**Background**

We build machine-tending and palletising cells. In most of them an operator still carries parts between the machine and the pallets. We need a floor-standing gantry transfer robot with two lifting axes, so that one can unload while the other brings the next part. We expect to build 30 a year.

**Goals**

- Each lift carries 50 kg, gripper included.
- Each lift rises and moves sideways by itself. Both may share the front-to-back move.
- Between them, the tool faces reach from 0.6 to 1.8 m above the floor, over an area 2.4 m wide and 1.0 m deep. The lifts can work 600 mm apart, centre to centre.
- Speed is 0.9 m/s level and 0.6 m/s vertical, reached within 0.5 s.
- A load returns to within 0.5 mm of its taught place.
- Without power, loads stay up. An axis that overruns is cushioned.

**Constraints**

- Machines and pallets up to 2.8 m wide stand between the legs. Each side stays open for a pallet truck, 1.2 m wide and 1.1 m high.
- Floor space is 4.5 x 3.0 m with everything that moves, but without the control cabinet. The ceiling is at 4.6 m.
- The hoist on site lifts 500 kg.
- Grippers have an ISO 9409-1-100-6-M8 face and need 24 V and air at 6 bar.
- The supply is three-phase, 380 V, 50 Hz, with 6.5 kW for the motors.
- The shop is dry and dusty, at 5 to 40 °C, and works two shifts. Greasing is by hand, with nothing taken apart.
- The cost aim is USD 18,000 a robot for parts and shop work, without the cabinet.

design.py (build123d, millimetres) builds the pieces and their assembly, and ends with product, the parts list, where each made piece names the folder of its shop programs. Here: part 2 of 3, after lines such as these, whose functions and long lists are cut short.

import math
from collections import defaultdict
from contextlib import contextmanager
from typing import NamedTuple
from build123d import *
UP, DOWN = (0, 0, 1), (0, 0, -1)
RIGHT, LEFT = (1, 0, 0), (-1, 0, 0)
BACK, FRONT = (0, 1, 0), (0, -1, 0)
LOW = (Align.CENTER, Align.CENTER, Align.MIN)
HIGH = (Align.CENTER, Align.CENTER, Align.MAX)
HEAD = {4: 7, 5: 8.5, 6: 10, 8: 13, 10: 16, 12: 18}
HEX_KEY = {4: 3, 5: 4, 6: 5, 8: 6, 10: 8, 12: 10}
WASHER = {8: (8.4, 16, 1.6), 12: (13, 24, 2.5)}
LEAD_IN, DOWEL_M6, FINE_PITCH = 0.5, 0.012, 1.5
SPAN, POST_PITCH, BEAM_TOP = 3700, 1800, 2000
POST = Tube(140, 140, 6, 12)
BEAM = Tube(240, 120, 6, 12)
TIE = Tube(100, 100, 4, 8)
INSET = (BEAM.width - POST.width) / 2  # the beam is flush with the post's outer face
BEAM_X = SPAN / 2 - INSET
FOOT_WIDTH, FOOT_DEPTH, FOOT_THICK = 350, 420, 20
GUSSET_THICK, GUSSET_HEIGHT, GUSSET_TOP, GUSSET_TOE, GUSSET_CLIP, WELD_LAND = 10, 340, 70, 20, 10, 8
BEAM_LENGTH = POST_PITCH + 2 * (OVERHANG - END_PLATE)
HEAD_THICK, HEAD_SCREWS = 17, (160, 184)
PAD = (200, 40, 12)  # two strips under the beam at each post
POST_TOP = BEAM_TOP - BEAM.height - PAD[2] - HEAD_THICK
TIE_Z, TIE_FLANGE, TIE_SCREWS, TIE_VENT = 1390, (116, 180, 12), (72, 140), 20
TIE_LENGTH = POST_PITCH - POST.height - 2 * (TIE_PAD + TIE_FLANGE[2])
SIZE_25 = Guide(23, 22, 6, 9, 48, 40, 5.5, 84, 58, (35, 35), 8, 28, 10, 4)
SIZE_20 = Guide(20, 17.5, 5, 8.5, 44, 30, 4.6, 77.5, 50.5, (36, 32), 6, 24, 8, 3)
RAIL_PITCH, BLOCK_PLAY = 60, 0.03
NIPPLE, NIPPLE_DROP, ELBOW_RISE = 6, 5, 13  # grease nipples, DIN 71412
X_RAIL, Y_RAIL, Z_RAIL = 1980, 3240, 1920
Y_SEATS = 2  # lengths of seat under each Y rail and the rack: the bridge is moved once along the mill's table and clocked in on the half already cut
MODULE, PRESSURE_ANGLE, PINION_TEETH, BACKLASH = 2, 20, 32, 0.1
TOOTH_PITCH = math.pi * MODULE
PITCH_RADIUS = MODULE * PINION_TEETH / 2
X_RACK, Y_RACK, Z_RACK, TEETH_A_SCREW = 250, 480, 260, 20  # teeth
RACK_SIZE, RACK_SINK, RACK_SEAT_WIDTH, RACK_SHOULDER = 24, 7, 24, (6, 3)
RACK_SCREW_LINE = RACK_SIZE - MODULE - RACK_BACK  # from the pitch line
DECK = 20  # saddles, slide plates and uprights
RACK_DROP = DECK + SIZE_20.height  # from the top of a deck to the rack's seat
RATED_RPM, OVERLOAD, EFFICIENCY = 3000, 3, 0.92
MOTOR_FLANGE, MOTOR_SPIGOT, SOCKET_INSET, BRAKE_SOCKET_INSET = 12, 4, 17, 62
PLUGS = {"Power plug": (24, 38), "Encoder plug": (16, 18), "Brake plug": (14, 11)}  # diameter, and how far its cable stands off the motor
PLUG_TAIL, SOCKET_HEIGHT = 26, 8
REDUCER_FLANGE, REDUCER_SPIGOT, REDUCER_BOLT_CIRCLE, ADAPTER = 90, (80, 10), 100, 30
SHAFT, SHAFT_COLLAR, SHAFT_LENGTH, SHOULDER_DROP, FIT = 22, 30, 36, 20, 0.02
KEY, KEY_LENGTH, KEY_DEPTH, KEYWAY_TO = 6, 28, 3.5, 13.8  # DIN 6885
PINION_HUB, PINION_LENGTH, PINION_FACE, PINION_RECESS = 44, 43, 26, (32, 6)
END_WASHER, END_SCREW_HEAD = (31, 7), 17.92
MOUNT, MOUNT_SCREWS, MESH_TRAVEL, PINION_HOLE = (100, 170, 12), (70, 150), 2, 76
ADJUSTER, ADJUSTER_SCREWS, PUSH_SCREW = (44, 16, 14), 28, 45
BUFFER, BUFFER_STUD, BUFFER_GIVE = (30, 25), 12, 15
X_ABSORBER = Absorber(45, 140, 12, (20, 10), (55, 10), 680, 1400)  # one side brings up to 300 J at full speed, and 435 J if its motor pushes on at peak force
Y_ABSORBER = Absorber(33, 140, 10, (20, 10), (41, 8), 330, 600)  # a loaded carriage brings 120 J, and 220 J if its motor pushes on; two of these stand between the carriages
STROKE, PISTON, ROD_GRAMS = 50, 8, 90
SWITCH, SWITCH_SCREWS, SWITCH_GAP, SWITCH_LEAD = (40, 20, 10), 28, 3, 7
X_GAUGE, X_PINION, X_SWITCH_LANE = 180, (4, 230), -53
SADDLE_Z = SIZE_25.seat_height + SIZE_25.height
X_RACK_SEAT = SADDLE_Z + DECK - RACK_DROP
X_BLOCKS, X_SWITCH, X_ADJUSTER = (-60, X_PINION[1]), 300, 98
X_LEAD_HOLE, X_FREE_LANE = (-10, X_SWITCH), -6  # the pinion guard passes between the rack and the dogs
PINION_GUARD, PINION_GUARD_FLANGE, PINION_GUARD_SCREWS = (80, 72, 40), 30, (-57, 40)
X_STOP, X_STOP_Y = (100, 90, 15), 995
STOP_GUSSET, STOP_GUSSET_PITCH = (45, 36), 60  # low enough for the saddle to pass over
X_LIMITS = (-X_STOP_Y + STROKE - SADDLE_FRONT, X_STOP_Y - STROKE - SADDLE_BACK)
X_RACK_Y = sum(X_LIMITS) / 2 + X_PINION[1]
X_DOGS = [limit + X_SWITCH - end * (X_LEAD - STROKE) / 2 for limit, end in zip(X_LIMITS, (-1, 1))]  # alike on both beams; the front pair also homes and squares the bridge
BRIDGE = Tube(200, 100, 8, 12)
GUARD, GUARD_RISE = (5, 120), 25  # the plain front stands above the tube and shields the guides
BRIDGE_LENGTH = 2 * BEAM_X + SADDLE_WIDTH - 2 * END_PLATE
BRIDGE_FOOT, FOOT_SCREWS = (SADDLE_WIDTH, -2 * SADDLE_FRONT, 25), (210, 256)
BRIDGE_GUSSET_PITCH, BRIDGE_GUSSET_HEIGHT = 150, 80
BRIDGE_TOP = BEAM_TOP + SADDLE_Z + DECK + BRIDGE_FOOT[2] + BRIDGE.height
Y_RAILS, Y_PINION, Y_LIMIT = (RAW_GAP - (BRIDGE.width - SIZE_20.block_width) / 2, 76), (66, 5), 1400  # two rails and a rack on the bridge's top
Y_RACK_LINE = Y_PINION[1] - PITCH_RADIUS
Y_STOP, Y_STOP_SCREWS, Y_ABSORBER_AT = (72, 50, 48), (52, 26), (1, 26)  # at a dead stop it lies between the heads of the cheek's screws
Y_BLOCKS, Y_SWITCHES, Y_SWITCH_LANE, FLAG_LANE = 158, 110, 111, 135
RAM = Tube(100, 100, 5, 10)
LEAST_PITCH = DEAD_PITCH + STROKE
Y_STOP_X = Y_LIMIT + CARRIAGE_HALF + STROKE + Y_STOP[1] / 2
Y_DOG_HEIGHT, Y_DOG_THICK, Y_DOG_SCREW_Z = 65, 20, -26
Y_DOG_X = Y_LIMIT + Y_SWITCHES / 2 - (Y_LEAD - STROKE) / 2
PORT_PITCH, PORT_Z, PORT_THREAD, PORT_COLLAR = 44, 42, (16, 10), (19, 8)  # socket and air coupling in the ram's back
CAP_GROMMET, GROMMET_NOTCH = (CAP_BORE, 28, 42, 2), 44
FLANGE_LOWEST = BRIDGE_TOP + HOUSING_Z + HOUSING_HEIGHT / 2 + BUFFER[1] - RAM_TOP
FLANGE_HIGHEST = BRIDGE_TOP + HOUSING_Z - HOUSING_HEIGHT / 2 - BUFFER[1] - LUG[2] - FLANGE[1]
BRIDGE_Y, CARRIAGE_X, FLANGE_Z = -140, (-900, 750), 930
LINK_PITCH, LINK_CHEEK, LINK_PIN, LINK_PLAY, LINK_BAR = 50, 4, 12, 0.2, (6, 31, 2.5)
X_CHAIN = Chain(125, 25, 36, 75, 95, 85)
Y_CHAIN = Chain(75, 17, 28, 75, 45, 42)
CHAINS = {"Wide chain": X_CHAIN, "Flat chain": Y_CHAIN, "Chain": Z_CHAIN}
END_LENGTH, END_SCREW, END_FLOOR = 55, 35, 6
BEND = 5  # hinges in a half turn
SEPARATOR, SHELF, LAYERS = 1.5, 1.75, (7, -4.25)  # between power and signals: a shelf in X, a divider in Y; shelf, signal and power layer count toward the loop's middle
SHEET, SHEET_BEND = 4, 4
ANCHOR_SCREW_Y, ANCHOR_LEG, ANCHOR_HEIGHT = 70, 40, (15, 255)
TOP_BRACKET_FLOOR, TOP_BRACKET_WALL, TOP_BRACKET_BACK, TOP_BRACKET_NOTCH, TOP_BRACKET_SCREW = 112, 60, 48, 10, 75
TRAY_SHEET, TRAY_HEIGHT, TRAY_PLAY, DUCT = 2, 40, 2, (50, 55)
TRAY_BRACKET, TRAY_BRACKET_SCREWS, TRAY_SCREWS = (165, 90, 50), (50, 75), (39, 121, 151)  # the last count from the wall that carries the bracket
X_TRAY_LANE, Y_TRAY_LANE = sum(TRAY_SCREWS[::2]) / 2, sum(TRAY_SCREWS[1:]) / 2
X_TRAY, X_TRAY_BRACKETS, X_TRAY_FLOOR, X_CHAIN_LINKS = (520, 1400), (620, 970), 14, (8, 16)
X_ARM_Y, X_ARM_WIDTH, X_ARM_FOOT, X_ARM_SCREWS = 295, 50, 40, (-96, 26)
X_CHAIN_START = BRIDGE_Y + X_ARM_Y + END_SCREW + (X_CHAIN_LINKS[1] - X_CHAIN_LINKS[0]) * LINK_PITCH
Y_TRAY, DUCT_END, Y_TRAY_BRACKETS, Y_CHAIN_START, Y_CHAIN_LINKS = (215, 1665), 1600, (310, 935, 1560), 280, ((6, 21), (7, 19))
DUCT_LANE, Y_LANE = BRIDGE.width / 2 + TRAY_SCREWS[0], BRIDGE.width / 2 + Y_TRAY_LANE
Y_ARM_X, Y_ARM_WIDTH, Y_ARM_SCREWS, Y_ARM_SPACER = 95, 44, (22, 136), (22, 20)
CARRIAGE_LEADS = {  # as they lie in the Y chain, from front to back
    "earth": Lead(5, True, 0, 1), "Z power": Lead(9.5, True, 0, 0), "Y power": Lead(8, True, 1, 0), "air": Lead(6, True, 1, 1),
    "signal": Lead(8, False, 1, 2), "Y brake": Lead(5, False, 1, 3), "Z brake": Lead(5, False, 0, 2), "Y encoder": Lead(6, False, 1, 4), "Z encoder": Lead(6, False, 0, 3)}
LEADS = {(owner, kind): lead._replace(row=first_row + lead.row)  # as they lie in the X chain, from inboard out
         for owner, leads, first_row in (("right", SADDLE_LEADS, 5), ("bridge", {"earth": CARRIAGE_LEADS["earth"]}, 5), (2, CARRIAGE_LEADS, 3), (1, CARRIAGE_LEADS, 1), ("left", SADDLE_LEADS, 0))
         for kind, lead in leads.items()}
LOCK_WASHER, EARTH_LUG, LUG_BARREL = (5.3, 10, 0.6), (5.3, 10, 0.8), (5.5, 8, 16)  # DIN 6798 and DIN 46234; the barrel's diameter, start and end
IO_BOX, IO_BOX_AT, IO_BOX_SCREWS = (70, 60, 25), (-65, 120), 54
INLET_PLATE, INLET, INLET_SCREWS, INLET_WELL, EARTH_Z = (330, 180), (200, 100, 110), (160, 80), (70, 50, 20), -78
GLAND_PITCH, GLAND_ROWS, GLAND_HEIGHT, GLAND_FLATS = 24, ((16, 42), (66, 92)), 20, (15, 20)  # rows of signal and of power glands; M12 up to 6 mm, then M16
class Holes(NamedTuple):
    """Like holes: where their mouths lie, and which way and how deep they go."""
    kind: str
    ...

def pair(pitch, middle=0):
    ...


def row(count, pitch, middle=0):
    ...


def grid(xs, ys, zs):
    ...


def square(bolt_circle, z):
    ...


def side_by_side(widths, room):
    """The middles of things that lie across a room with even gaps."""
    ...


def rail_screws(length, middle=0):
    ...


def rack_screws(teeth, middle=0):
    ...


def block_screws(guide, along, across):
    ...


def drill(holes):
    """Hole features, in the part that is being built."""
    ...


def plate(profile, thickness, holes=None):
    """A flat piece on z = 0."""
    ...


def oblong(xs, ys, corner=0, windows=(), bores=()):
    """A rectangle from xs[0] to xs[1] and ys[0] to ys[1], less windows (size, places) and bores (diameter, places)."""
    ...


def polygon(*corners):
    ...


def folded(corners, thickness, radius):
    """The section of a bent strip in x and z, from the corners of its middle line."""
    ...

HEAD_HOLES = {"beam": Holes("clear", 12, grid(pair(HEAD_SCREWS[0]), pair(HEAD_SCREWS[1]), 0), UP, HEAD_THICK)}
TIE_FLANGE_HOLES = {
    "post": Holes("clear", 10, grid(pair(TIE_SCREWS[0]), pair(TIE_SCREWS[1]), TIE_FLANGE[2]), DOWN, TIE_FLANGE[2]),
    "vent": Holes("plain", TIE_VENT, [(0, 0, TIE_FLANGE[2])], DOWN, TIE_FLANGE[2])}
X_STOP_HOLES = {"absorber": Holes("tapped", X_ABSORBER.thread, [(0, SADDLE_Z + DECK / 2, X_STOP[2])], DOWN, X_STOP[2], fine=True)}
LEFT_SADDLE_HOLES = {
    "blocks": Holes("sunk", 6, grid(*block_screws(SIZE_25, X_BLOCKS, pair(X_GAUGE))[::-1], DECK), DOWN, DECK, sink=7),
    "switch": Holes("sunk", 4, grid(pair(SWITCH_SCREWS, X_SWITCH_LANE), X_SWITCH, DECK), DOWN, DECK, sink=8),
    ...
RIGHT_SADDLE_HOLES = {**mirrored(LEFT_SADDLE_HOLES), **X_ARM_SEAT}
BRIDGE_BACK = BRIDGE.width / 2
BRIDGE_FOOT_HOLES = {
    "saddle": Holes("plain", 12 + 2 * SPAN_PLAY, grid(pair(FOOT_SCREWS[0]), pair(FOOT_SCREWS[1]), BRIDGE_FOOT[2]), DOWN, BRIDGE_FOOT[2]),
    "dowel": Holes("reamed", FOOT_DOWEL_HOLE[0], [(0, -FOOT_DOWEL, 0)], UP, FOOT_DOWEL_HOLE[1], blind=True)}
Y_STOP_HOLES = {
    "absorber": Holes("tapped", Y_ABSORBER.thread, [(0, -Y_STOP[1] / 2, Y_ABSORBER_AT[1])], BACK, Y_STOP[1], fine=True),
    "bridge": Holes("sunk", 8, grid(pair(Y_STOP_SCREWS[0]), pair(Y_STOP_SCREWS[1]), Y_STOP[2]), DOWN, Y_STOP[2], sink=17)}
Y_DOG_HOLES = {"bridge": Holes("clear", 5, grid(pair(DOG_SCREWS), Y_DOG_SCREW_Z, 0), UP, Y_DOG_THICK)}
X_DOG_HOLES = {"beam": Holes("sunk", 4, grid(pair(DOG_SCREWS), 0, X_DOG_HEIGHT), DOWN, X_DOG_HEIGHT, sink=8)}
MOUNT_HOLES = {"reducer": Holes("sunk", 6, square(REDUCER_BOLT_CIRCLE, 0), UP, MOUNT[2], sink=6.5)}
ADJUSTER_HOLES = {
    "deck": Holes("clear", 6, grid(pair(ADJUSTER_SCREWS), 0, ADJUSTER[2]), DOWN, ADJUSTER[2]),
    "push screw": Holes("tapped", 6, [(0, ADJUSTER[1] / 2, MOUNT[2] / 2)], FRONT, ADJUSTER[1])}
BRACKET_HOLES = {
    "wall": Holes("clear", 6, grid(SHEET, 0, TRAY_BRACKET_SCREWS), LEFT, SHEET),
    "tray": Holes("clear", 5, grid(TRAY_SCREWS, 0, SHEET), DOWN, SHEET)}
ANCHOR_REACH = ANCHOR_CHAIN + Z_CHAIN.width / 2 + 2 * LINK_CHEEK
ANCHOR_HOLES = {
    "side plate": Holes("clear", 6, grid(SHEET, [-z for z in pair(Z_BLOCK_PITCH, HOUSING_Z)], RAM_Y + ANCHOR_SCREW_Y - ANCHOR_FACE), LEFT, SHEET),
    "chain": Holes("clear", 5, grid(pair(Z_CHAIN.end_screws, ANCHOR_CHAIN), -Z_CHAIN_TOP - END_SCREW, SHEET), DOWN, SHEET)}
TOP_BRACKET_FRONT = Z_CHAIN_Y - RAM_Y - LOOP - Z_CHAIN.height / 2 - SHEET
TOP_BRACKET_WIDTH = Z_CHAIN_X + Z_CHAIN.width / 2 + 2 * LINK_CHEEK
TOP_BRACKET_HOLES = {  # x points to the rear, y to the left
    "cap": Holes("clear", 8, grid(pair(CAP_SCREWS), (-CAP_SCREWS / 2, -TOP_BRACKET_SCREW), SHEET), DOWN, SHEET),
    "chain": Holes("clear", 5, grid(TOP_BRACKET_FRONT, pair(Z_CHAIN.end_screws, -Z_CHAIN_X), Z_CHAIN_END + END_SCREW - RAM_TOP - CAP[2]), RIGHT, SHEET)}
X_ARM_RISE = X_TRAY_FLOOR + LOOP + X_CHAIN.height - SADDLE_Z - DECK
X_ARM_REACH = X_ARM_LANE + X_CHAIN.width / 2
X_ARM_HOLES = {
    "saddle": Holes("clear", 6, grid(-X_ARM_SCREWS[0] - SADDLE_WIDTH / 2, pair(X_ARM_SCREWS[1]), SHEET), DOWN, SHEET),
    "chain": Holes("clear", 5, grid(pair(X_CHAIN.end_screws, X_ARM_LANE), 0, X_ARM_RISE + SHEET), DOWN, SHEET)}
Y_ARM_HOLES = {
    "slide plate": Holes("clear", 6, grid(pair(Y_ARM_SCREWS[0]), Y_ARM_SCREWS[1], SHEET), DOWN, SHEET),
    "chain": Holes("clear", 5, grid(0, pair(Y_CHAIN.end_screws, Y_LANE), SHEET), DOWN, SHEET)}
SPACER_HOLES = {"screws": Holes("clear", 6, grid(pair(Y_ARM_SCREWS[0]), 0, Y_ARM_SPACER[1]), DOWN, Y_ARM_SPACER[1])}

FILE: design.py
PINION_GUARD_HOLES = {"saddle": Holes("clear", 5, grid(PINION_GUARD_SCREWS[0], pair(PINION_GUARD_SCREWS[1]), TRAY_SHEET), DOWN, TRAY_SHEET)}
INLET_X = POST.width / 2 + X_TRAY_LANE
INLET_PLATE_HOLES = {  # x points outboard from the post's axis, z = 0 is its rear face
    "post": Holes("clear", 10, grid(pair(TIE_SCREWS[0]), pair(TIE_SCREWS[1]), 0), UP, SHEET),
    "connector": Holes("clear", 5, grid(pair(INLET_SCREWS[0], INLET_X), pair(INLET_SCREWS[1]), 0), UP, SHEET),
    "earth": Holes("clear", 5, [(INLET_X, EARTH_Z, 0)], UP, SHEET)}


def bent(corners, ys, holes, thickness=SHEET, radius=SHEET_BEND):
    section = folded(corners, thickness, radius).moved(Pos(0, ys[0], 0))
    with BuildPart() as piece:
        extrude(section, ys[1] - ys[0], dir=BACK)
        drill(holes)
    return piece.part


def angle_section(corner, reach, height):
    return [(reach, SHEET / 2), (corner + SHEET / 2, SHEET / 2), (corner + SHEET / 2, height)]


def trough_section(width, height):
    return [(x, z) for x, zs in zip(pair(width + TRAY_SHEET), ((height, TRAY_SHEET / 2), (TRAY_SHEET / 2, height))) for z in zs]


BRACKET_SECTION = angle_section(0, *TRAY_BRACKET[:2])
ANCHOR_SECTION = angle_section(0, ANCHOR_REACH, ANCHOR_LEG)
TOP_BRACKET_SECTION = angle_section(TOP_BRACKET_FRONT, TOP_BRACKET_BACK, TOP_BRACKET_WALL)
X_ARM_SECTION = [(-X_ARM_FOOT, SHEET / 2), (-SHEET / 2, SHEET / 2), (-SHEET / 2, X_ARM_RISE + SHEET / 2), (X_ARM_REACH, X_ARM_RISE + SHEET / 2)]
X_TRAY_SECTION, Y_TRAY_SECTION = (trough_section(chain.width + 4 * LINK_CHEEK + 2 * TRAY_PLAY, TRAY_HEIGHT) for chain in (X_CHAIN, Y_CHAIN))
DUCT_SECTION = trough_section(*DUCT)
PINION_GUARD_SECTION = [(-PINION_GUARD[0] / 2 - PINION_GUARD_FLANGE, TRAY_SHEET / 2), (-PINION_GUARD[0] / 2, TRAY_SHEET / 2),
                        *[(x, PINION_GUARD[2]) for x in pair(PINION_GUARD[0])], (PINION_GUARD[0] / 2, TRAY_SHEET)]


def make_pinion_guard():  # keeps fingers from the pinion under a saddle
    return bent(PINION_GUARD_SECTION, pair(PINION_GUARD[1]), PINION_GUARD_HOLES, TRAY_SHEET, TRAY_SHEET)


def make_tray_bracket():
    return bent(BRACKET_SECTION, pair(TRAY_BRACKET[2]), BRACKET_HOLES)


def make_chain_anchor():
    return bent(ANCHOR_SECTION, (-ANCHOR_HEIGHT[1], -ANCHOR_HEIGHT[0]), ANCHOR_HOLES)


def make_chain_bracket():
    blank = bent(TOP_BRACKET_SECTION, (-TOP_BRACKET_WIDTH, 0), TOP_BRACKET_HOLES)
    with BuildPart() as bracket:
        add(blank)
        with Locations((TOP_BRACKET_FRONT, -TOP_BRACKET_FLOOR, 0)):  # the chain hangs past the floor
            Box(2 * TOP_BRACKET_WIDTH, TOP_BRACKET_WIDTH, TOP_BRACKET_NOTCH, align=(Align.MIN, Align.MAX, Align.MIN), mode=Mode.SUBTRACT)
        Hole(GROMMET_NOTCH / 2, SHEET)
    return bracket.part


def make_x_chain_arm():
    return bent(X_ARM_SECTION, pair(X_ARM_WIDTH), X_ARM_HOLES)


def make_y_chain_arm():
    return plate(oblong(pair(Y_ARM_WIDTH), (Y_ARM_SCREWS[1] - Y_ARM_SPACER[0] / 2, Y_LANE + Y_CHAIN.width / 2), 3), SHEET, Y_ARM_HOLES)


def make_arm_spacer():
    return plate(oblong(pair(Y_ARM_WIDTH), pair(Y_ARM_SPACER[0]), 3), Y_ARM_SPACER[1], SPACER_HOLES)


def tray_holes(screws, brackets, chain, chain_start):
    return {"brackets": Holes("clear", 5, grid(pair(screws[1] - screws[0]), brackets, TRAY_SHEET), DOWN, TRAY_SHEET),
            "chain": Holes("clear", 5, grid(pair(chain.end_screws), chain_start - END_SCREW, 0), UP, TRAY_SHEET)}


X_TRAY_HOLES = tray_holes(TRAY_SCREWS[::2], X_TRAY_BRACKETS, X_CHAIN, X_CHAIN_START)
Y_TRAY_HOLES = tray_holes(TRAY_SCREWS[1:], Y_TRAY_BRACKETS, Y_CHAIN, Y_CHAIN_START)
DUCT_HOLES = {"brackets": Holes("clear", 5, grid(0, Y_TRAY_BRACKETS, TRAY_SHEET), DOWN, TRAY_SHEET)}


def make_x_tray():  # its walls guide the chain, and nothing else lies in it
    return bent(X_TRAY_SECTION, X_TRAY, X_TRAY_HOLES, TRAY_SHEET, TRAY_SHEET)


def make_y_tray():  # likewise
    return bent(Y_TRAY_SECTION, Y_TRAY, Y_TRAY_HOLES, TRAY_SHEET, TRAY_SHEET)


def make_cable_duct():  # for the cables that stand still on the bridge; they are laid in from above
    return bent(DUCT_SECTION, (Y_TRAY[0], DUCT_END), DUCT_HOLES, TRAY_SHEET, TRAY_SHEET)


def make_connector_plate():
    inner = -TIE_FLANGE[0] / 2
    return plate(oblong((inner, inner + INLET_PLATE[0]), pair(INLET_PLATE[1]), 6), SHEET, INLET_PLATE_HOLES)


# Bought: guides and racks, along x on z = 0

def rail_profile(guide, play=0):
    half, top, waist = guide.rail_width / 2 + play, guide.rail_height, guide.rail_width / 8
    side = [(half, 0), (half, 0.3 * top + play), (half - waist, 0.42 * top + play), (half - waist, 0.58 * top - play),
            (half, 0.72 * top - play), (half, 0.88 * top + play), (half - waist, top + play)]
    return polygon(*side, *[(-y, z) for y, z in reversed(side)])


def rail_holes(guide, length):
    return {"seat": Holes("sunk", guide.screw, grid(rail_screws(length), 0, guide.rail_height), DOWN, guide.rail_height, sink=guide.sink)}


def make_rail(guide, length):
    section = Plane.YZ * rail_profile(guide)
    with BuildPart() as rail:
        extrude(section, length / 2, both=True)
        drill(rail_holes(guide, length))
    return rail.part


def block_holes(guide):
    return {"deck": Holes("tapped", guide.screw, grid(*block_screws(guide, [0], [0]), guide.height), DOWN, guide.block_thread)}


def make_block(guide, nipple, elbow=False):
    way = Plane.YZ * rail_profile(guide, BLOCK_PLAY)
    with BuildPart() as block:
        with Locations((0, 0, guide.gap)):
            Box(guide.body_length, guide.block_width, guide.height - guide.gap, align=LOW)
            Box(guide.block_length, guide.block_width - 2, guide.height - guide.gap - 1, align=LOW)  # return caps and wipers
        with Locations(Plane((guide.block_length / 2, 0, guide.height - NIPPLE_DROP), z_dir=RIGHT)):
            Cylinder(NIPPLE / 2, nipple, align=LOW)
        if elbow:
            with Locations((guide.block_length / 2 + nipple, 0, guide.height - NIPPLE_DROP)):
                Box(*[NIPPLE + 2] * 3)
                Cylinder(NIPPLE / 2, ELBOW_RISE, align=LOW)
        extrude(way, guide.block_length, both=True, mode=Mode.SUBTRACT)
        drill(block_holes(guide))
    return block.part


def rack_holes(teeth):
    return {"seat": Holes("sunk", 6, grid(rack_screws(teeth), -RACK_SCREW_LINE, RACK_SIZE), DOWN, RACK_SIZE, sink=RACK_SINK)}


def make_rack(teeth):
    """DIN 867 teeth toward +y, the pitch line on y = 0; it ends in the middle of a gap."""
    slope, root, end = math.tan(math.radians(PRESSURE_ANGLE)), -1.25 * MODULE, teeth * TOOTH_PITCH / 2
    flanks = [(middle + side * (TOOTH_PITCH / 4 - y * slope), y)
              for middle in row(teeth, TOOTH_PITCH) for side, y in ((-1, root), (-1, MODULE), (1, MODULE), (1, root))]
    profile = Face(Wire.make_polygon([(-end, MODULE - RACK_SIZE), (end, MODULE - RACK_SIZE), (end, root), *reversed(flanks), (-end, root)]))
    return plate(profile, RACK_SIZE, rack_holes(teeth))


# Bought: reducers (z = 0 is the output flange) and motors (z = 0 is the flange)

CARRIER, SUN_BEARING, SUN_RADIUS = (56, 22, 40), (62, 56, 68), 24  # diameter, and from where to where each lies
SHAFT_END = -SHOULDER_DROP - SHAFT_LENGTH
SHAFT_HOLES = {"end screw": Holes("tapped", 8, [(0, 0, SHAFT_END)], UP, 19)}


def reducer_holes(servo):
    return {"plate": Holes("tapped", 6, square(REDUCER_BOLT_CIRCLE, 0), UP, 14),
            "motor": Holes("tapped", servo.screw, square(servo.bolt_circle, servo.reducer_length), DOWN, 18)}


def make_reducer_case(servo):
    top = servo.reducer_length
    with BuildPart() as case:
        Box(REDUCER_FLANGE, REDUCER_FLANGE, ADAPTER, align=LOW)
        with Locations((0, 0, top)):
            Box(*[max(servo.flange, REDUCER_FLANGE)] * 2, ADAPTER, align=HIGH)
        chamfer(case.edges().filter_by(Axis.Z), 4)
        Cylinder(REDUCER_FLANGE / 2 - 1, top, align=LOW)
        Cylinder(REDUCER_SPIGOT[0] / 2 - FIT, REDUCER_SPIGOT[1], align=HIGH)
        Hole(SHAFT_COLLAR / 2 + FIT, CARRIER[1])
        for diameter, start, end in (CARRIER, SUN_BEARING):
            with Locations((0, 0, start - FIT)):
                Cylinder(diameter / 2 + 1, end - start + 2 * FIT, align=LOW, mode=Mode.SUBTRACT)
        with Locations((0, 0, top)):
            Hole(SUN_RADIUS + FIT, top - CARRIER[2])
            Hole(servo.spigot / 2, MOTOR_SPIGOT + 1)
        drill(reducer_holes(servo))
    return case.part


def make_reducer_output():
    with BuildPart() as shaft:
        with Locations((0, 0, SHAFT_END)):
            Cylinder((SHAFT - FIT) / 2, SHAFT_LENGTH, align=LOW)
        chamfer(shaft.edges().sort_by(Axis.Z)[0], 1)
        with Locations((0, 0, CARRIER[1])):
            Cylinder(SHAFT_COLLAR / 2, CARRIER[1] + SHOULDER_DROP, align=HIGH)
            Cylinder(CARRIER[0] / 2, CARRIER[2] - CARRIER[1], align=LOW)
        with BuildSketch(Plane((SHAFT / 2 - KEY_DEPTH, 0, SHAFT_END + SHAFT_LENGTH / 2), UP, RIGHT)):
            SlotOverall(KEY_LENGTH, KEY)
        extrude(amount=KEY, mode=Mode.SUBTRACT)
        drill(SHAFT_HOLES)
    return shaft.part


def make_reducer_input(servo):
    """The sun shaft, with a keyed bore for the motor's shaft."""
    top = servo.reducer_length - MOTOR_SPIGOT - 2
    with BuildPart() as hub:
        with Locations((0, 0, SUN_BEARING[1])):
            Cylinder(SUN_BEARING[0] / 2, SUN_BEARING[2] - SUN_BEARING[1], align=LOW)
        with Locations((0, 0, top)):
            Cylinder(SUN_RADIUS, top - CARRIER[2] - LEAD_IN, align=HIGH)
            Hole(servo.shaft / 2, servo.shaft_length - MOTOR_SPIGOT)
            Box(servo.shaft / 2 + 3, KEY, servo.shaft_length - MOTOR_SPIGOT, align=(Align.MIN, Align.CENTER, Align.MAX), mode=Mode.SUBTRACT)
    return hub.part


def make_key():
    with BuildPart() as key:
        with BuildSketch():
            SlotOverall(KEY_LENGTH - FIT, KEY - FIT)
        extrude(amount=KEY)
    return key.part


def motor_holes(servo):
    return {"reducer": Holes("clear", servo.screw, square(servo.bolt_circle, MOTOR_FLANGE), DOWN, MOTOR_FLANGE)}


def motor_sockets(servo):
    """Where the power, encoder and brake plugs sit."""
    return [*[(servo.flange / 2, y, servo.length - SOCKET_INSET) for y in pair(servo.sockets)], (servo.flange / 2, 0, servo.length - BRAKE_SOCKET_INSET)]


def rotor_core(servo):
    return servo.spigot / 2, 2 * MOTOR_FLANGE, servo.length - 2 * MOTOR_FLANGE - servo.brake_length


def make_motor_stator(servo):
    diameter, start, end = rotor_core(servo)
    with BuildPart() as motor:
        Box(servo.flange, servo.flange, servo.length, align=LOW)
        chamfer(motor.edges().filter_by(Axis.Z), 4)
        with BuildSketch(Plane.XY.offset(MOTOR_FLANGE)):  # room for the screws and their key
            with GridLocations(servo.flange, servo.flange, 2, 2):
                RectangleRounded(*[servo.flange - servo.bolt_circle / math.sqrt(2) + HEAD[servo.screw] + 3] * 2, 6)
        extrude(amount=servo.length, mode=Mode.SUBTRACT)
        Cylinder(servo.spigot / 2 - FIT, MOTOR_SPIGOT, align=HIGH)
        with Locations((0, 0, servo.length)):
            Cylinder(servo.cap[0] / 2, servo.cap[1], align=LOW)  # encoder cap
        fillet(motor.edges().sort_by(Axis.Z)[-1], 4)
        for place, plug in zip(motor_sockets(servo), PLUGS.values()):
            with Locations(Plane(place, z_dir=RIGHT)):
                Cylinder(plug[0] / 2 - 3, SOCKET_HEIGHT, align=LOW)
        Hole(servo.shaft / 2 + FIT, servo.length + servo.cap[1] / 2)
        with Locations((0, 0, start - FIT)):
            Cylinder(diameter / 2 + 0.5, end - start + 2 * FIT, align=LOW, mode=Mode.SUBTRACT)
        drill(motor_holes(servo))
    return motor.part


def make_motor_rotor(servo):
    diameter, start, end = rotor_core(servo)
    with BuildPart() as rotor:
        with Locations((0, 0, -servo.shaft_length)):
            Cylinder((servo.shaft - FIT) / 2, servo.shaft_length + servo.length + servo.cap[1] / 3, align=LOW)
        chamfer(rotor.edges().sort_by(Axis.Z)[0], 1)
        with Locations((0, 0, 3 - servo.shaft_length)):
            Box(servo.shaft / 2 + 2.5, KEY - FIT, servo.shaft_length - 12, align=(Align.MIN, Align.CENTER, Align.MIN))
        with Locations((0, 0, start)):
            Cylinder(diameter / 2, end - start, align=LOW)
    return rotor.part


def plug_threads(size):
    return {"male": False, "d": size[0] - 6, "pitch": 1, "from": [0, 0, 0], "to": [0, 0, SOCKET_HEIGHT]}


def make_plug(size):
    """A keyed angle plug with a ring nut; its cable leaves toward +x."""
    diameter, reach = size
    with BuildPart() as plug:
        Cylinder(diameter / 2, reach + diameter / 2, align=LOW)
        fillet(plug.edges().sort_by(Axis.Z)[-1], 3)
        with Locations(Plane((0, 0, reach), z_dir=RIGHT)):
            Cylinder(diameter / 2 - 3, PLUG_TAIL, align=LOW)
        Hole(diameter / 2 - 3, SOCKET_HEIGHT)
    return plug.part


# Bought: cable chain. A link has its pins at the origin and its eyes one pitch along x; it bends toward +y

Y_LANES = [middle + y for power, middle in zip((True, False), pair((Y_CHAIN.width + SEPARATOR) / 2))
           for y in side_by_side([lead.diameter for lead in CARRIAGE_LEADS.values() if lead.power == power], (Y_CHAIN.width - SEPARATOR) / 2)]


def chain_half(chain, layer, start, end, centre):
    """Both side cheeks, in the inner layer (0) or the outer one (1), with a round end about x = centre."""
    with BuildPart() as cheeks:
        inner = chain.width / 2 + layer * (LINK_CHEEK + LINK_PLAY / 2)
        with BuildSketch(Plane.XY.offset(inner)):
            with Locations(((start + end) / 2, 0)):
                Rectangle(end - start, chain.height)
            with Locations((centre, 0)):
                Circle(chain.height / 2)
                if layer:
                    Circle((LINK_PIN + LINK_PLAY) / 2, mode=Mode.SUBTRACT)
        extrude(amount=LINK_CHEEK - LINK_PLAY / 2)
        if not layer:
            with Locations((centre, 0, inner)):
                Cylinder(LINK_PIN / 2, 2 * LINK_CHEEK, align=LOW)
        mirror(about=Plane.XY)
    return cheeks.part


def chain_walls(chain, start, end):
    with Locations(*grid((start + end) / 2, 0, pair(chain.width + 2 * LINK_CHEEK))):
        Box(end - start, chain.height, 2 * LINK_CHEEK)


def link_step(chain):
    return chain.height / 2 + 0.5


def make_link(chain, shelf=False, divider=False):
    pins = chain_half(chain, 0, 0, LINK_PITCH / 2, 0)
    eyes = chain_half(chain, 1, LINK_PITCH / 2, LINK_PITCH, LINK_PITCH)
    with BuildPart() as link:
        add([pins, eyes])
        chain_walls(chain, link_step(chain), LINK_PITCH - link_step(chain))
        with Locations(*grid(sum(LINK_BAR[:2]) / 2, pair(chain.room + LINK_BAR[2]), 0)):
            Box(LINK_BAR[1] - LINK_BAR[0], LINK_BAR[2], chain.width)
        if shelf:
            with Locations((LINK_PITCH / 2, SHELF, 0)):
                Box(LINK_PIN, SEPARATOR, chain.width)
        if divider:
            with Locations((LINK_PITCH / 2, 0, 0)):
                Box(LINK_PIN, chain.room, SEPARATOR)
    return link.part


def chain_end_holes(chain, way):
    return {"bracket": Holes("clear", 5, grid(way * END_SCREW, END_FLOOR - chain.height / 2, pair(chain.end_screws)), FRONT, END_FLOOR)}


def make_chain_end(chain, way):
    """way -1: the end with eyes; way 1: the end with pins."""
    start, end = sorted((way * link_step(chain), way * END_LENGTH))
    joint = chain_half(chain, way < 0, *sorted((0, way * END_SCREW)), 0)
    with BuildPart() as piece:
        add(joint)
        chain_walls(chain, start, end)
        with Locations(((start + end) / 2, (END_FLOOR - chain.height) / 2, 0)):
            Box(end - start, END_FLOOR, chain.width)
        drill(chain_end_holes(chain, way))
    return piece.part


# Bought: switches, boxes, connectors, buffers and shock absorbers

SWITCH_HOLES = {"deck": Holes("tapped", 4, grid(pair(SWITCH_SCREWS), 0, 0), DOWN, 9)}
IO_BOX_HOLES = {"cheek": Holes("sunk", 4, grid(pair(IO_BOX_SCREWS), 0, IO_BOX[2]), DOWN, IO_BOX[2], sink=8)}
INLET_HOLES = {"plate": Holes("sunk", 5, grid(pair(INLET_SCREWS[0]), pair(INLET_SCREWS[1]), INLET[2]), DOWN, INLET[2], sink=INLET[2] - 8)}
LAYER_LEADS = [[key for key, lead in LEADS.items() if lead.power == power] for power in (False, True)]
GLANDS = {key: (row(math.ceil(len(keys) / 2), GLAND_PITCH)[i // 2], rows[i % 2]) for keys, rows in zip(LAYER_LEADS, GLAND_ROWS) for i, key in enumerate(keys)}
X_LANES = {key: x for keys in LAYER_LEADS for key, x in zip(keys, side_by_side([LEADS[k].diameter for k in keys], X_CHAIN.width))}


def make_switch():
    with BuildPart() as switch:
        Box(*SWITCH, align=HIGH)
        chamfer(switch.edges().filter_by(Axis.Z), 1.5)
        drill(SWITCH_HOLES)
    return switch.part


def make_sensor_box():
    with BuildPart() as box:
        Box(*IO_BOX, align=LOW)
        fillet(box.edges().filter_by(Axis.Z), 3)
        drill(IO_BOX_HOLES)
    return box.part


def make_base_connector():
    """A housing with a partition between power and signals, a gland for each lead on its top (-y), and a keyed well for each of the cabinet's two plugs."""
    with BuildPart() as connector:
        Box(*INLET, align=LOW)
        fillet(connector.edges().filter_by(Axis.Z), 4)
        with Locations(*grid(pair(INLET_WELL[0] + 14), 0, INLET[2])):
            Box(INLET_WELL[0] + 10, INLET_WELL[1] + 10, 10, align=LOW)
            Box(*INLET_WELL[:2], 2 * INLET_WELL[2], mode=Mode.SUBTRACT)
        for key, (x, z) in GLANDS.items():
            top, flats = Plane((x, -INLET[1] / 2, z), RIGHT, FRONT), GLAND_FLATS[LEADS[key].diameter > 6]
            with BuildSketch(top):
                RegularPolygon(flats / 2, 6, major_radius=False, rotation=30)
            extrude(amount=GLAND_HEIGHT)
            with Locations(top.offset(GLAND_HEIGHT)):
                Hole(LEADS[key].diameter / 2 + 0.1, GLAND_HEIGHT)
        drill(INLET_HOLES)
    return connector.part


def make_tool_port(bore):
    """A screw-in fitting, M16 x 1.5; z = 0 is under its collar."""
    with BuildPart() as port:
        with BuildSketch():
            RegularPolygon(PORT_COLLAR[0] / 2, 6, major_radius=False)
        extrude(amount=PORT_COLLAR[1])
        Cylinder(PORT_THREAD[0] / 2, PORT_THREAD[1], align=HIGH)
        with Locations((0, 0, PORT_COLLAR[1])):
            Hole(bore / 2, PORT_COLLAR[1] + RAM.wall)
    return port.part


def make_grommet(size, length):
    hole, bore, rim, thickness = size
    with BuildPart() as grommet:
        Cylinder(rim / 2, thickness, align=LOW)
        Cylinder(hole / 2, length, align=HIGH)
        Hole(bore / 2)
        fillet(grommet.faces().sort_by(Axis.Z)[-1].edges(), 0.8)
    return grommet.part


def make_earth_lug():
    bore, outside, thickness = EARTH_LUG
    diameter, start, end = LUG_BARREL
    with BuildPart() as lug:
        Cylinder(outside / 2, thickness, align=LOW)
        Box(start + 1, diameter - 1, thickness, align=(Align.MIN, Align.CENTER, Align.MIN))
        with Locations(Plane((start, 0, diameter / 2), z_dir=RIGHT)):
            Cylinder(diameter / 2, end - start, align=LOW)
        Hole(bore / 2)
    return lug.part


def make_buffer():
    with BuildPart() as buffer:
        Cylinder(BUFFER[0] / 2, BUFFER[1], align=LOW)
        fillet(buffer.edges().sort_by(Axis.Z)[-1], 5)
        Cylinder(4, BUFFER_STUD, align=HIGH)
    return buffer.part


def make_absorber_body(absorber):
    """z = 0 is its front face."""
    with BuildPart() as body:
        Cylinder(absorber.thread / 2, absorber.length, align=HIGH)
        chamfer(body.edges().filter_by(GeomType.CIRCLE), 1)
        Hole(absorber.cap[0] / 2 + LEAD_IN, absorber.cap[1])
        Hole(absorber.rod / 2 + FIT, absorber.cap[1] + PISTON)
        with Locations((0, 0, -absorber.cap[1] - PISTON)):
            Cylinder(absorber.cap[0] / 2 + FIT, STROKE + PISTON, align=HIGH, mode=Mode.SUBTRACT)
    return body.part


def make_absorber_rod(absorber):
    with BuildPart() as rod:
        with Locations((0, 0, STROKE)):
            Cylinder(absorber.cap[0] / 2, absorber.cap[1], align=HIGH)
            fillet(rod.edges().sort_by(Axis.Z)[-1], 2)
            Cylinder(absorber.rod / 2, STROKE + absorber.cap[1] + PISTON, align=HIGH)
        with Locations((0, 0, -absorber.cap[1] - PISTON)):
            Cylinder(absorber.cap[0] / 2, PISTON, align=HIGH)
    return rod.part


def make_absorber_nut(absorber):
    with BuildPart() as nut:
        with BuildSketch():
            RegularPolygon(absorber.nut[0] / 2, 6, major_radius=False)
        extrude(amount=absorber.nut[1])
        Hole(absorber.thread / 2)
    return nut.part


# Bought: fasteners

def make_screw(size, length):
    with BuildPart() as screw:
        Cylinder(HEAD[size] / 2, size, align=LOW)
        Cylinder(size / 2, length, align=HIGH)
        with BuildSketch(Plane.XY.offset(size)):
            RegularPolygon(HEX_KEY[size] / 2, 6, major_radius=False)
        extrude(amount=-0.55 * size, mode=Mode.SUBTRACT)
    return screw.part


def make_button_screw(length):
    with BuildPart() as screw:
        Cylinder(4.75, 2.75, align=LOW)
        chamfer(screw.edges().sort_by(Axis.Z)[-1], 2)
        Cylinder(2.5, length, align=HIGH)
        with BuildSketch(Plane.XY.offset(2.75)):
            RegularPolygon(1.5, 6, major_radius=False)
        extrude(amount=-1.6, mode=Mode.SUBTRACT)
    return screw.part


def make_countersunk_screw(length):
    with BuildPart() as screw:
        Cone(4, END_SCREW_HEAD / 2, END_SCREW_HEAD / 2 - 4, align=HIGH)
        Cylinder(4, length, align=HIGH)
        with BuildSketch():
            RegularPolygon(2.5, 6, major_radius=False)
        extrude(amount=-3, mode=Mode.SUBTRACT)
    return screw.part


def make_set_screw(length):
    with BuildPart() as screw:
        Cylinder(3, length, align=HIGH)
        with BuildSketch():
            RegularPolygon(1.5, 6, major_radius=False)
        extrude(amount=-3.5, mode=Mode.SUBTRACT)
    return screw.part


def make_lock_nut():
    with BuildPart() as nut:
        with BuildSketch():
            RegularPolygon(5, 6, major_radius=False)
        extrude(amount=5.2)
        Hole(3)
    return nut.part


def make_nylon_nut():
    with BuildPart() as nut:
        with BuildSketch():
            RegularPolygon(4, 6, major_radius=False)
        extrude(amount=4.7)
        Cylinder(3.75, 6.2, align=LOW)
        Hole(2.5)
    return nut.part


def make_washer(bore, outside, thickness):
    with BuildPart() as washer:
        Cylinder(outside / 2, thickness, align=LOW)
        Hole(bore / 2)
    return washer.part


def make_dowel(diameter, length):
    with BuildPart() as pin:
        Cylinder((diameter + DOWEL_M6) / 2, length, align=LOW)
        chamfer(pin.edges().filter_by(GeomType.CIRCLE), diameter / 10)
    return pin.part


# Putting it together. Each call places copies, gives them to a body and adds a step to the order of assembly

places, bodies = defaultdict(list), defaultdict(list)
joins, joints, couples, loops, stops, drives, cables, tools, order = ([] for _ in range(9))
open_groups, chains = [order], {}


def numbers(vector):
    return [round(v, 4) + 0 for v in Vector(vector)]


def facing(origin, z_dir=UP, x_dir=None):
    return Location(Plane(origin, z_dir=z_dir) if x_dir is None else Plane(origin, x_dir, z_dir))


def standing(origin, z_dir, y_dir=UP):
    return facing(origin, z_dir, Vector(y_dir).cross(Vector(z_dir)))


def spot(frame, point=(0, 0, 0)):
    return (frame * Pos(*point)).position


def way(frame, direction=UP):
    return spot(frame, direction) - spot(frame)


def pointing(frame, direction):
    """The frame, or the frame turned half round about its z, so that its x points that way."""
    return frame if way(frame, RIGHT).dot(Vector(direction)) > 0 else frame * Rot(0, 0, 180)


def place(piece, body, frames):
    names = [f"{piece}-{len(places[piece]) + i + 1}" for i in range(len(frames))]
    places[piece] += frames
    bodies[body] += names
    return names


def step(names, side=None, travel=60):
    open_groups[-1].append({"put": names, **({} if side is None else {"from": numbers(side), "travel": round(travel)})})


def put(piece, body, frames, side=None, travel=60):
    """One copy, or a list of them, comes from that side."""
    many = isinstance(frames, list)
    names = place(piece, body, frames if many else [frames])
    step(names, side, travel)
    return names if many else names[0]


def weld(piece, body, frame, side, *to):
    """MIG fillet welds to each of the copies named."""
    name = put(piece, body, frame, side)
    joins.extend([name, other, "weld"] for other in to)
    return name


@contextmanager
def group(name, side=None, travel=100):
    open_groups.append([])
    yield
    steps = open_groups.pop()
    open_groups[-1].append({"group": name, "steps": steps})
    step(["@" + name], side, travel)


def screw(length, body, frame, holes, lift=0, washers=False, kind="Screw", well=0):
    """A screw in each of the holes, from the side of their mouths. well: how high the walls stand round them."""
    out = -Vector(holes.into)
    seats = [frame * facing(Vector(p) + out * (lift - holes.sink), out) for p in holes.at]
    if washers:
        put(f"Washer M{holes.size}", body, seats, way(frame, out), 20)
        seats = [seat * Pos(0, 0, WASHER[holes.size][2]) for seat in seats]
    return put(f"{kind} M{holes.size}x{length}", body, seats, way(frame, out), length + holes.sink + well + 5)

def bolt(length, body, frame, holes, grip, kind="Button screw", lift=0, well=0):
    """M5 screws through the holes and what lies behind them, grip in all, with nylon-insert nuts."""
    screw(length, body, frame, holes, lift, kind=kind, well=well)
    into = Vector(holes.into)
    put("Nylon nut", body, [frame * facing(Vector(p) + into * grip, into) for p in holes.at], way(frame, into), 15)


def earth_lug(body, frame):
    """A ring lug on a serrated washer. Gives how high they lift their screw, and where the lead enters."""
    lug = frame * Pos(0, 0, LOCK_WASHER[2])
    put("Lock washer", body, frame, way(frame), 10)
    put("Earth lug", body, lug, way(frame), 10)
    return LOCK_WASHER[2] + EARTH_LUG[2], spot(lug, (LUG_BARREL[2], 0, LUG_BARREL[0] / 2))


def grommet(piece, body, frame, host):
    joins.append([put(piece, body, frame, way(frame), DECK + 5), host, "press"])


def some(holes, keep):
    return holes._replace(at=[p for p in holes.at if keep(*p)])


def other_end(holes):
    return holes._replace(at=[tuple(Vector(p) + Vector(holes.into) * holes.depth) for p in holes.at], into=tuple(-v for v in holes.into))


def dowel(length, body, frame, holes, *hosts):
    """Dowels pressed half way into the holes."""
    out = -Vector(holes.into)
    pins = put(f"Dowel {holes.size}x{length}", body, [frame * facing(Vector(p) - out * length / 2, out) for p in holes.at], way(frame, out), length)
    joins.extend([pin, host, "press"] for pin in pins for host in hosts)


def fit_absorber(name, body, front, nut, side):
    """A shock absorber that is screwed in from that side; its lock nut lies from z = nut toward the same side. Gives its rod."""
    kind, name, absorber = name[0], f"{name} absorber", X_ABSORBER if name[0] == "X" else Y_ABSORBER
    unit = place(f"{kind} absorber body", body, [front]) + place(f"{kind} absorber rod", name, [front])
    step(unit, side, absorber.length + STROKE)
    put(f"{kind} absorber nut", body, front * facing((0, 0, nut), UP if way(front).dot(Vector(side)) > 0 else DOWN, RIGHT), side, absorber.length)
    joints.append({"name": name, "type": "slide", "on": body, "moves": name, "at": numbers(spot(front)), "axis": numbers(-way(front)), "range": [0, STROKE], "holds_by": unit})
    stops.extend({"joint": name, "at": end, "between": unit} for end in (0, STROKE))
    return unit[1]


def lay_rail(axis, guide, length, screw_length, body, seat):
    frame = seat * Pos(0, 0, guide.seat_height)
    put(f"{axis} rail", body, frame, way(frame))
    screw(screw_length, body, frame, rail_holes(guide, length)["seat"])
    return frame


def lay_rack(piece, teeth, body, frame):
    name = put(piece, body, frame, way(frame))
    screw(25, body, frame, rack_holes(teeth)["seat"])
    return name


def rack_frame(drive, along):
    return drive * Pos(along, -PITCH_RADIUS, -RACK_DROP)


def seat_frame(rack, height):
    return rack * Pos(0, -RACK_SCREW_LINE, -height) * Rot(0, 0, 180)


def fit_push_screw(body, tip, nut):
    """It pushes a reducer plate into mesh, and a nut at that distance from its tip locks it."""
    put(f"Set screw M6x{PUSH_SCREW}", body, tip * Pos(0, 0, PUSH_SCREW), way(tip), PUSH_SCREW + 5)
    put("Lock nut", body, tip * Pos(0, 0, nut), way(tip), 30)


def fit_drive(name, axis, servo, body, drive, rack, along, sense, adjuster=None):
    """Reducer, pinion and motor on the deck of body. The rack lies at -y of drive, a tooth gap at x = along; sense: how the rack passes as the axis advances."""
    kind, z_axis = name[0], way(drive)
    mount = drive * Rot(0, 0, 90 if kind == "Z" else 0)
    flange = drive * Pos(0, 0, MOUNT[2])
    shaft = flange * Rot(0, 0, math.degrees(along / PITCH_RADIUS) % (360 / PINION_TEETH))
    motor = flange * Pos(0, 0, servo.reducer_length) * Rot(0, 0, 90 if kind == "Y" else -90)
    with group(f"{name} reducer", z_axis, 120):
        case = place(f"{kind} reducer case", body, [flange])
        output = place(f"{kind} reducer output", f"{name} pinion", [shaft])
        sun = place(f"{kind} reducer input", f"{name} rotor", [motor * Pos(0, 0, -servo.reducer_length)])
        step(case + output + sun)
        put("Lift reducer plate" if kind == "Z" else "Reducer plate", body, mount, -z_axis, 80)
        screw(16, body, mount, MOUNT_HOLES["reducer"])
        put("Key", f"{name} pinion", shaft * facing((SHAFT / 2 - KEY_DEPTH, 0, SHAFT_END + SHAFT_LENGTH / 2), RIGHT, UP), way(shaft, RIGHT), 10)
        wheel = shaft * Pos(0, 0, -SHOULDER_DROP - PINION_LENGTH)
        pinion = put("Pinion", f"{name} pinion", wheel, -z_axis)
        end = wheel * facing((0, 0, PINION_RECESS[1] - END_WASHER[1]), DOWN)
        put("End washer", f"{name} pinion", end, -z_axis, 20)
        put("Countersunk screw M8x20", f"{name} pinion", end, -z_axis, 30)
    screw(25, body, mount, Holes("clear", 8, grid(pair(MOUNT_SCREWS[0]), pair(MOUNT_SCREWS[1]), MOUNT[2]), DOWN, MOUNT[2]), washers=True)
    if adjuster:
        block = drive * Pos(*adjuster, 0)
        put("Adjuster", body, block, z_axis)
        screw(25, body, block, ADJUSTER_HOLES["deck"])
        fit_push_screw(body, drive * facing((adjuster[0], MOUNT[1] / 2, MOUNT[2] / 2), BACK, RIGHT), adjuster[1] + (ADJUSTER[1] - MOUNT[1]) / 2)
    stator, rotor = place(f"{kind} motor stator", body, [motor]), place(f"{kind} motor rotor", f"{name} rotor", [motor])
    step(stator + rotor, z_axis, 80)
    screw(25, body, motor, motor_holes(servo)["reducer"])
    tails = []
    for (piece, size), socket in zip(PLUGS.items(), motor_sockets(servo)):
        plug = motor * facing(socket, RIGHT, BACK if kind == "Z" else DOWN)
        tails.append((piece, plug, spot(plug, (PLUG_TAIL, 0, size[1]))))
    for piece, plug, _ in reversed(tails):
        put(piece, body, plug, way(plug), 12)
    for part in ("pinion", "rotor"):
        joints.append({"name": f"{name} {part}", "type": "hinge", "on": body, "moves": f"{name} {part}", "at": numbers(spot(flange)), "axis": numbers(z_axis)})
    couples.append({"follows": f"{name} pinion", "drive": axis, "ratio": sense * math.degrees(1 / PITCH_RADIUS), "between": [pinion, rack]})
    couples.append({"follows": f"{name} rotor", "drive": f"{name} pinion", "ratio": servo.ratio, "between": sun + output, "unit": True})
    force = servo.watts / (RATED_RPM * math.pi / 30) * servo.ratio * EFFICIENCY / (PITCH_RADIUS / 1000)
    drives.append({"joint": axis, "by": stator + rotor, "rated": round(force), "peak": round(force * OVERLOAD),
                   "speed": round(RATED_RPM / 60 / servo.ratio * 2 * math.pi * PITCH_RADIUS), "brake": True})
    return [tail for _, _, tail in tails]


def slide(name, on, moves, at, axis, ends, met, after=None):
    joints.append({"name": name, "type": "slide", "on": on, "moves": moves, "at": numbers(at), "axis": axis, "range": list(ends), **({"after": after} if after else {})})
    stops.extend({"joint": name, "at": end, "between": two} for end, two in zip(ends, met))


def fit_chain(axis, size, on, moves, start, heading, turn, legs, ends, sense, sheets):
    """A cable chain from its first pin at start. legs: links before and after the loop; sense: how its far end goes along heading as the axis advances.
    sheets: the thickness that each end is bolted to. Gives the points of its middle line, each with the way to the loop's middle."""
    chain, heading, turn, angle = CHAINS[size], Vector(heading), Vector(turn), 180 / BEND
    pin, across = Vector(start), heading.cross(turn)
    most = round(2 * math.degrees(math.asin(LINK_PITCH / 2 / chain.radius)), 1)
    reach = sorted(legs[0] + sense * end / (2 * LINK_PITCH) for end in ends)
    first, last = math.floor(reach[0]), math.ceil(reach[1]) + BEND - 1
    eye_end = facing(pin, across, heading)
    body, links, middle = on, [], [(on, spot(eye_end, (-END_SCREW, 0, 0)), heading, turn)]
    for i in range(sum(legs) + BEND - 1):
        bent_by = angle * (legs[0] <= i < legs[0] + BEND)
        heading = heading.rotate(Axis((0, 0, 0), across), bent_by)
        if first <= i <= last:
            name = f"{axis} link {i + 1}"
            joints.append({"name": name, "type": "hinge", "on": body, "moves": name, "at": numbers(pin), "axis": numbers(across),
                           "range": [-bent_by - (i > first), most - bent_by], "limp": True})
            body = name
        links += place(f"{size} link", body, [facing(pin, across, heading)])
        if i and not first <= i <= last:
            joins.append([*links[-2:], "linked"])  # these links hinge too, but the loop never reaches them
        middle.append((body, pin + heading * LINK_PITCH / 2, heading, across.cross(heading)))
        pin += heading * LINK_PITCH
    pin_end = facing(pin, across, heading)
    for piece, owner, frame, end, sheet in zip(("eye end", "pin end"), (on, moves), (eye_end, pin_end), (-1, 1), sheets):
        put(f"{size} {piece}", owner, frame, way(frame, BACK), 30)
        bolt(16 if sheet == TRAY_SHEET else 20, owner, frame, chain_end_holes(chain, end)["bracket"], END_FLOOR + sheet, well=chain.height - END_FLOOR)
    open_groups[-1].extend({"put": links[k::2], "in_place": "opened"} for k in (0, 1))  # a chain comes whole and is snapped onto its ends
    loops.append({"between": [body, moves], "at": numbers(pin), "axis": numbers(across)})
    chains[axis] = (first, last, legs[0], sense)
    return middle + [(moves, spot(pin_end, (link_step(chain), 0, 0)), heading, -turn)]


def pose(axis, at, before=None):
    """An axis and the links of its chain. The link that enters the loop and the one that leaves it follow by themselves."""
    first, last, start, sense = chains[axis]
    ends = [start + sense * v / (2 * LINK_PITCH) for v in (at, at if before is None else before)]
    low, high, loop = math.floor(min(ends)), math.ceil(max(ends)), math.floor(ends[0])
    free = (low, high + BEND - 1)
    return {axis: at, **{f"{axis} link {i + 1}": 180 / BEND * ((loop <= i < loop + BEND) - (start <= i < start + BEND)) for i in range(first, last + 1) if i not in free}}


def run(body, frame, diameter, *corners, radius=0):
    """Points of a cable along straight runs, with bends of three diameters or more. It doesn't flex there."""
    corners = [spot(frame, tuple(c)) for c in corners]
    ways = [(b - a).normalized() for a, b in zip(corners, corners[1:])]
    points = [(body, corners[0], ways[0])]
    for corner, before, after in zip(corners[1:], ways, ways[1:]):
        lead = max(radius, 3.3 * diameter) * math.tan(math.radians(before.get_angle(after)) / 2)
        points += [(body, corner - before * lead, before), (body, corner + after * lead, after)]
    return points + [(body, corners[-1], ways[-1])]


def lane(middle, shift, layer=0):
    return [(body, point + Vector(shift) + inward * layer, heading) for body, point, heading, inward in middle]


def cable(diameter, points, finish="black rubber"):
    points = [p for p, before in zip(points, [None, *points]) if before is None or (p[1] - before[1]).dot(before[2]) > 1]
    cables.append({"d": diameter, "finish": finish, "through": [[body, numbers(point), numbers(heading)] for body, point, heading in points]})


WORLD = Location()
DECK_TOP = Pos(0, BRIDGE_Y, BRIDGE_TOP)
SIDES = ((-1, "left"), (1, "right"))
X_RANGE = tuple(limit - BRIDGE_Y for limit in X_LIMITS)
Y_RANGES = ((-Y_LIMIT - CARRIAGE_X[0], Y_LIMIT - LEAST_PITCH - CARRIAGE_X[0]), (LEAST_PITCH - Y_LIMIT - CARRIAGE_X[1], Y_LIMIT - CARRIAGE_X[1]))
Z_RANGE = (FLANGE_LOWEST - FLANGE_Z, FLANGE_HIGHEST - FLANGE_Z)


def gusset_frame(foot, outward, up=UP):
    return facing(foot, Vector(outward).cross(Vector(up)), outward) * Pos(0, 0, -GUSSET_THICK / 2)


def x_drive_frame(side):
    return facing((side * (BEAM_X - X_PINION[0]), BRIDGE_Y + X_PINION[1], BEAM_TOP + SADDLE_Z + DECK), UP, (0, -side, 0))


def x_rack_along(side):
    return -side * (X_RACK_Y - BRIDGE_Y - X_PINION[1])


def build_post(name, frame, pads):
    """A post, welded to its foot, its head and its pads."""
    with group(name, UP):
        foot = put("Foot plate", "frame", frame)
        post = weld("Post", "frame", frame * Pos(0, 0, FOOT_THICK), UP, foot)
        for piece, outward in (("Long gusset", RIGHT), ("Short gusset", FRONT), ("Short gusset", BACK)):
            weld(piece, "frame", frame * gusset_frame(Vector(outward) * POST.width / 2 + (0, 0, FOOT_THICK), outward), way(frame, outward), post, foot)
        head = weld("Head plate", "frame", frame * Pos(INSET, 0, POST_TOP), UP, post)
        weld("Head gusset", "frame", frame * gusset_frame((POST.width / 2, 0, POST_TOP), RIGHT, DOWN), way(frame, RIGHT), post, head)
        for face in pads:
            weld("Tie pad", "frame", standing(spot(frame) + (0, face * POST.height / 2, TIE_Z), (0, face, 0)), (0, face, 0), post)


def build_side_frame(side, word):
    """Gives its rack and the rods of its front and rear absorbers."""
    posts = [Pos(side * SPAN / 2, y, 0) * Rot(0, 0, 90 + 90 * side) for y in pair(POST_PITCH)]
    build_post(f"{word} front post", posts[0], [1])
    build_post(f"{word} rear post", posts[1], [-1] if side < 0 else [-1, 1])  # the right one carries the connector too
    flanges = [standing((side * SPAN / 2, end * (TIE_LENGTH / 2 + TIE_FLANGE[2]), TIE_Z), (0, -end, 0)) for end in (-1, 1)]
    with group(f"{word} tie beam", (side, 0, 0), 200):
        tie = put("Tie beam", "frame", Pos(side * SPAN / 2, 0, TIE_Z + TIE.height / 2))
        for flange in flanges:
            weld("Tie flange", "frame", flange, -way(flange), tie)
    for flange in flanges:
        screw(25, "frame", flange, TIE_FLANGE_HOLES["post"])

    beam = Pos(side * BEAM_X, 0, BEAM_TOP)
    seats = [beam * facing((edge * X_GAUGE / 2, 0, 0), UP, (0, -edge, 0)) for edge in (-1, 1)]
    rack = rack_frame(x_drive_frame(side), x_rack_along(side))
    ends = [beam * standing((0, end * (X_STOP_Y + X_STOP[2]), 0), (0, -end, 0)) for end in (-1, 1)]
    with group(f"{word} side beam", UP):
        tube_name = put(f"{word.title()} beam", "frame", beam)
        for end, stop in zip((-1, 1), ends):
            for y in pair(HEAD_SCREWS[1], end * POST_PITCH / 2):
                weld("Beam pad", "frame", beam * Pos(0, y, -BEAM.height - PAD[2]), DOWN, tube_name)
            weld("Beam end plate", "frame", beam * standing((0, end * BEAM_LENGTH / 2, -BEAM.height / 2), (0, end, 0)), (0, end, 0), tube_name)
            wall = weld("X stop", "frame", stop, UP, tube_name)
            for x in pair(STOP_GUSSET_PITCH):
                weld("Stop gusset", "frame", beam * gusset_frame((x, end * X_STOP_Y, 0), (0, -end, 0)), UP, wall, tube_name)
        for seat in seats:  # along both edges, before the rack seat shuts the torch out
            weld("X rail seat", "frame", seat, UP, tube_name)
        weld("X rack seat", "frame", seat_frame(rack, X_RACK_SEAT), UP, tube_name)
    for frame in posts:
        screw(40, "frame", frame * Pos(INSET, 0, POST_TOP), HEAD_HOLES["beam"], washers=True)
    rails = [lay_rail("X", SIZE_25, X_RAIL, 20, "frame", seat) for seat in seats]
    rack_name = lay_rack("X rack", X_RACK, "frame", rack)
    rods = [fit_absorber(f"X {word} {end}", "frame", stop * Pos(*X_STOP_HOLES["absorber"].at[0]), -X_STOP[2], outward)
            for end, stop, outward in zip(("front", "rear"), ends, (FRONT, BACK))]
    for y in X_DOGS:
        dog = beam * facing((-side * X_SWITCH_LANE, y, 0), UP, BACK)
        put("X dog", "frame", dog, UP)
        screw(35, "frame", dog, X_DOG_HOLES["beam"])
    for y, outward in zip(reversed(X_BLOCKS), (BACK, FRONT)):
        put("Block 25", "bridge", [pointing(Pos(0, BRIDGE_Y + y, 0) * rail, outward) for rail in rails], FRONT, X_RAIL / 2 + BRIDGE_Y + y + 120)
    return rack_name, *rods


def build_saddle(side, word):
    """Gives the saddle."""
    frame = Pos(side * BEAM_X, BRIDGE_Y, BEAM_TOP + SADDLE_Z)
    holes = LEFT_SADDLE_HOLES if side < 0 else RIGHT_SADDLE_HOLES
    with group(f"{word} saddle", UP):
        saddle = put(f"{word.title()} saddle", "bridge", frame)
        put("Limit switch", "bridge", frame * Pos(-side * X_SWITCH_LANE, X_SWITCH, 0), DOWN, 20)
        screw(20, "bridge", frame, holes["switch"])
        guard = frame * facing((-side * X_FREE_LANE, X_PINION[1], 0), DOWN, BACK)
        put("Pinion guard", "bridge", guard, DOWN, 20)
        screw(10, "bridge", guard, PINION_GUARD_HOLES["saddle"])
        grommet("Lead grommet", "bridge", frame * Pos(*holes["lead"].at[0]), saddle)
        dowel(30, "bridge", frame, holes["dowel"], saddle)
    screw(20, "bridge", frame, holes["blocks"])
    return saddle


def build_bridge():
    """Gives its rack and the rods of its two absorbers."""
    seats = [DECK_TOP * facing((0, y, 0), UP, along) for y, along in zip(Y_RAILS, (RIGHT, LEFT))]
    rack = DECK_TOP * Pos(Y_PINION[0], Y_RACK_LINE, SIZE_20.seat_height)
    feet = [DECK_TOP * Pos(side * BEAM_X, 0, -BRIDGE.height - BRIDGE_FOOT[2]) for side, _ in SIDES]
    ends = [DECK_TOP * facing((side * Y_STOP_X, Y_ABSORBER_AT[0], 0), UP, (0, -side, 0)) for side, _ in SIDES]
    with group("bridge weldment", UP):
        tube_name = put("Bridge tube", "bridge", DECK_TOP)
        for seat in seats:  # 3 mm fillets along both edges, before rack seat and guard shut the torch out
            for x in row(Y_SEATS, Y_RAIL / Y_SEATS):
                weld("Y rail seat", "bridge", seat * Pos(x, 0, 0), UP, tube_name)
        for x in row(Y_SEATS, Y_RACK * TOOTH_PITCH / Y_SEATS):  # welded along the edge under the teeth, which the mesh would lift
            weld("Y rack seat", "bridge", seat_frame(rack, SIZE_20.seat_height) * Pos(x, 0, 0), UP, tube_name)
        guard = weld("Bridge guard", "bridge", DECK_TOP * standing((0, -BRIDGE_BACK, 0), FRONT), FRONT, tube_name)
        for (side, _), frame in zip(SIDES, feet):
            end = DECK_TOP * standing((side * BRIDGE_LENGTH / 2, 0, (GUARD_RISE - BRIDGE.height) / 2), (side, 0, 0))
            weld("Bridge end plate", "bridge", end, (side, 0, 0), tube_name, guard)
            foot = weld("Bridge foot", "bridge", pointing(frame, (-side, 0, 0)), DOWN, tube_name)
            for x in pair(BRIDGE_GUSSET_PITCH):
                for y, outward, wall in ((-BRIDGE_BACK - GUARD[0], FRONT, guard), (BRIDGE_BACK, BACK, tube_name)):
                    weld("Bridge gusset", "bridge", frame * gusset_frame((x, y, BRIDGE_FOOT[2]), outward), outward, wall, foot)
    for frame in feet:  # tightened once the bridge is square and has run from end to end
        screw(45, "bridge", frame, BRIDGE_FOOT_HOLES["saddle"]._replace(size=12), washers=True)
    rails = [lay_rail("Y", SIZE_20, Y_RAIL, 16, "bridge", seat) for seat in seats]
    rack_name = lay_rack("Y rack", Y_RACK, "bridge", rack)
    for n, ((side, _), x) in enumerate(zip(SIDES, CARRIAGE_X), 1):
        for block in pair(side * Y_BLOCKS, x):
            put("Block 20", f"carriage {n}", [pointing(Pos(block, 0, 0) * rail, (block - x, 0, 0)) for rail in rails], (side, 0, 0), Y_RAIL / 2 - side * block + 60)
        dog = DECK_TOP * standing((side * Y_DOG_X, BRIDGE_BACK + Y_DOG_THICK, 0), FRONT)
        put("Y dog", "bridge", dog, BACK, 30)
        screw(30, "bridge", dog, Y_DOG_HOLES["bridge"])
    for stop in ends:
        put("Y stop", "bridge", stop, UP)
        screw(40, "bridge", stop, Y_STOP_HOLES["bridge"])
    return rack_name, [fit_absorber(f"Y {word}", "bridge", stop * facing(Y_STOP_HOLES["absorber"].at[0], FRONT, RIGHT), -Y_STOP[1], (side, 0, 0))
                       for (side, word), stop in zip(SIDES, ends)]


def fit_trays(body, brackets, *trays):
    """Brackets, and on them each tray: its piece, frame and holes."""
    for bracket in brackets:
        put("Tray bracket", body, bracket, way(bracket, RIGHT))
        screw(12, body, bracket, BRACKET_HOLES["wall"])
    for piece, frame, holes in trays:
        put(piece, body, frame, way(brackets[0], RIGHT), TRAY_BRACKET[0])
        bolt(16, body, frame, holes["brackets"], TRAY_SHEET + SHEET)
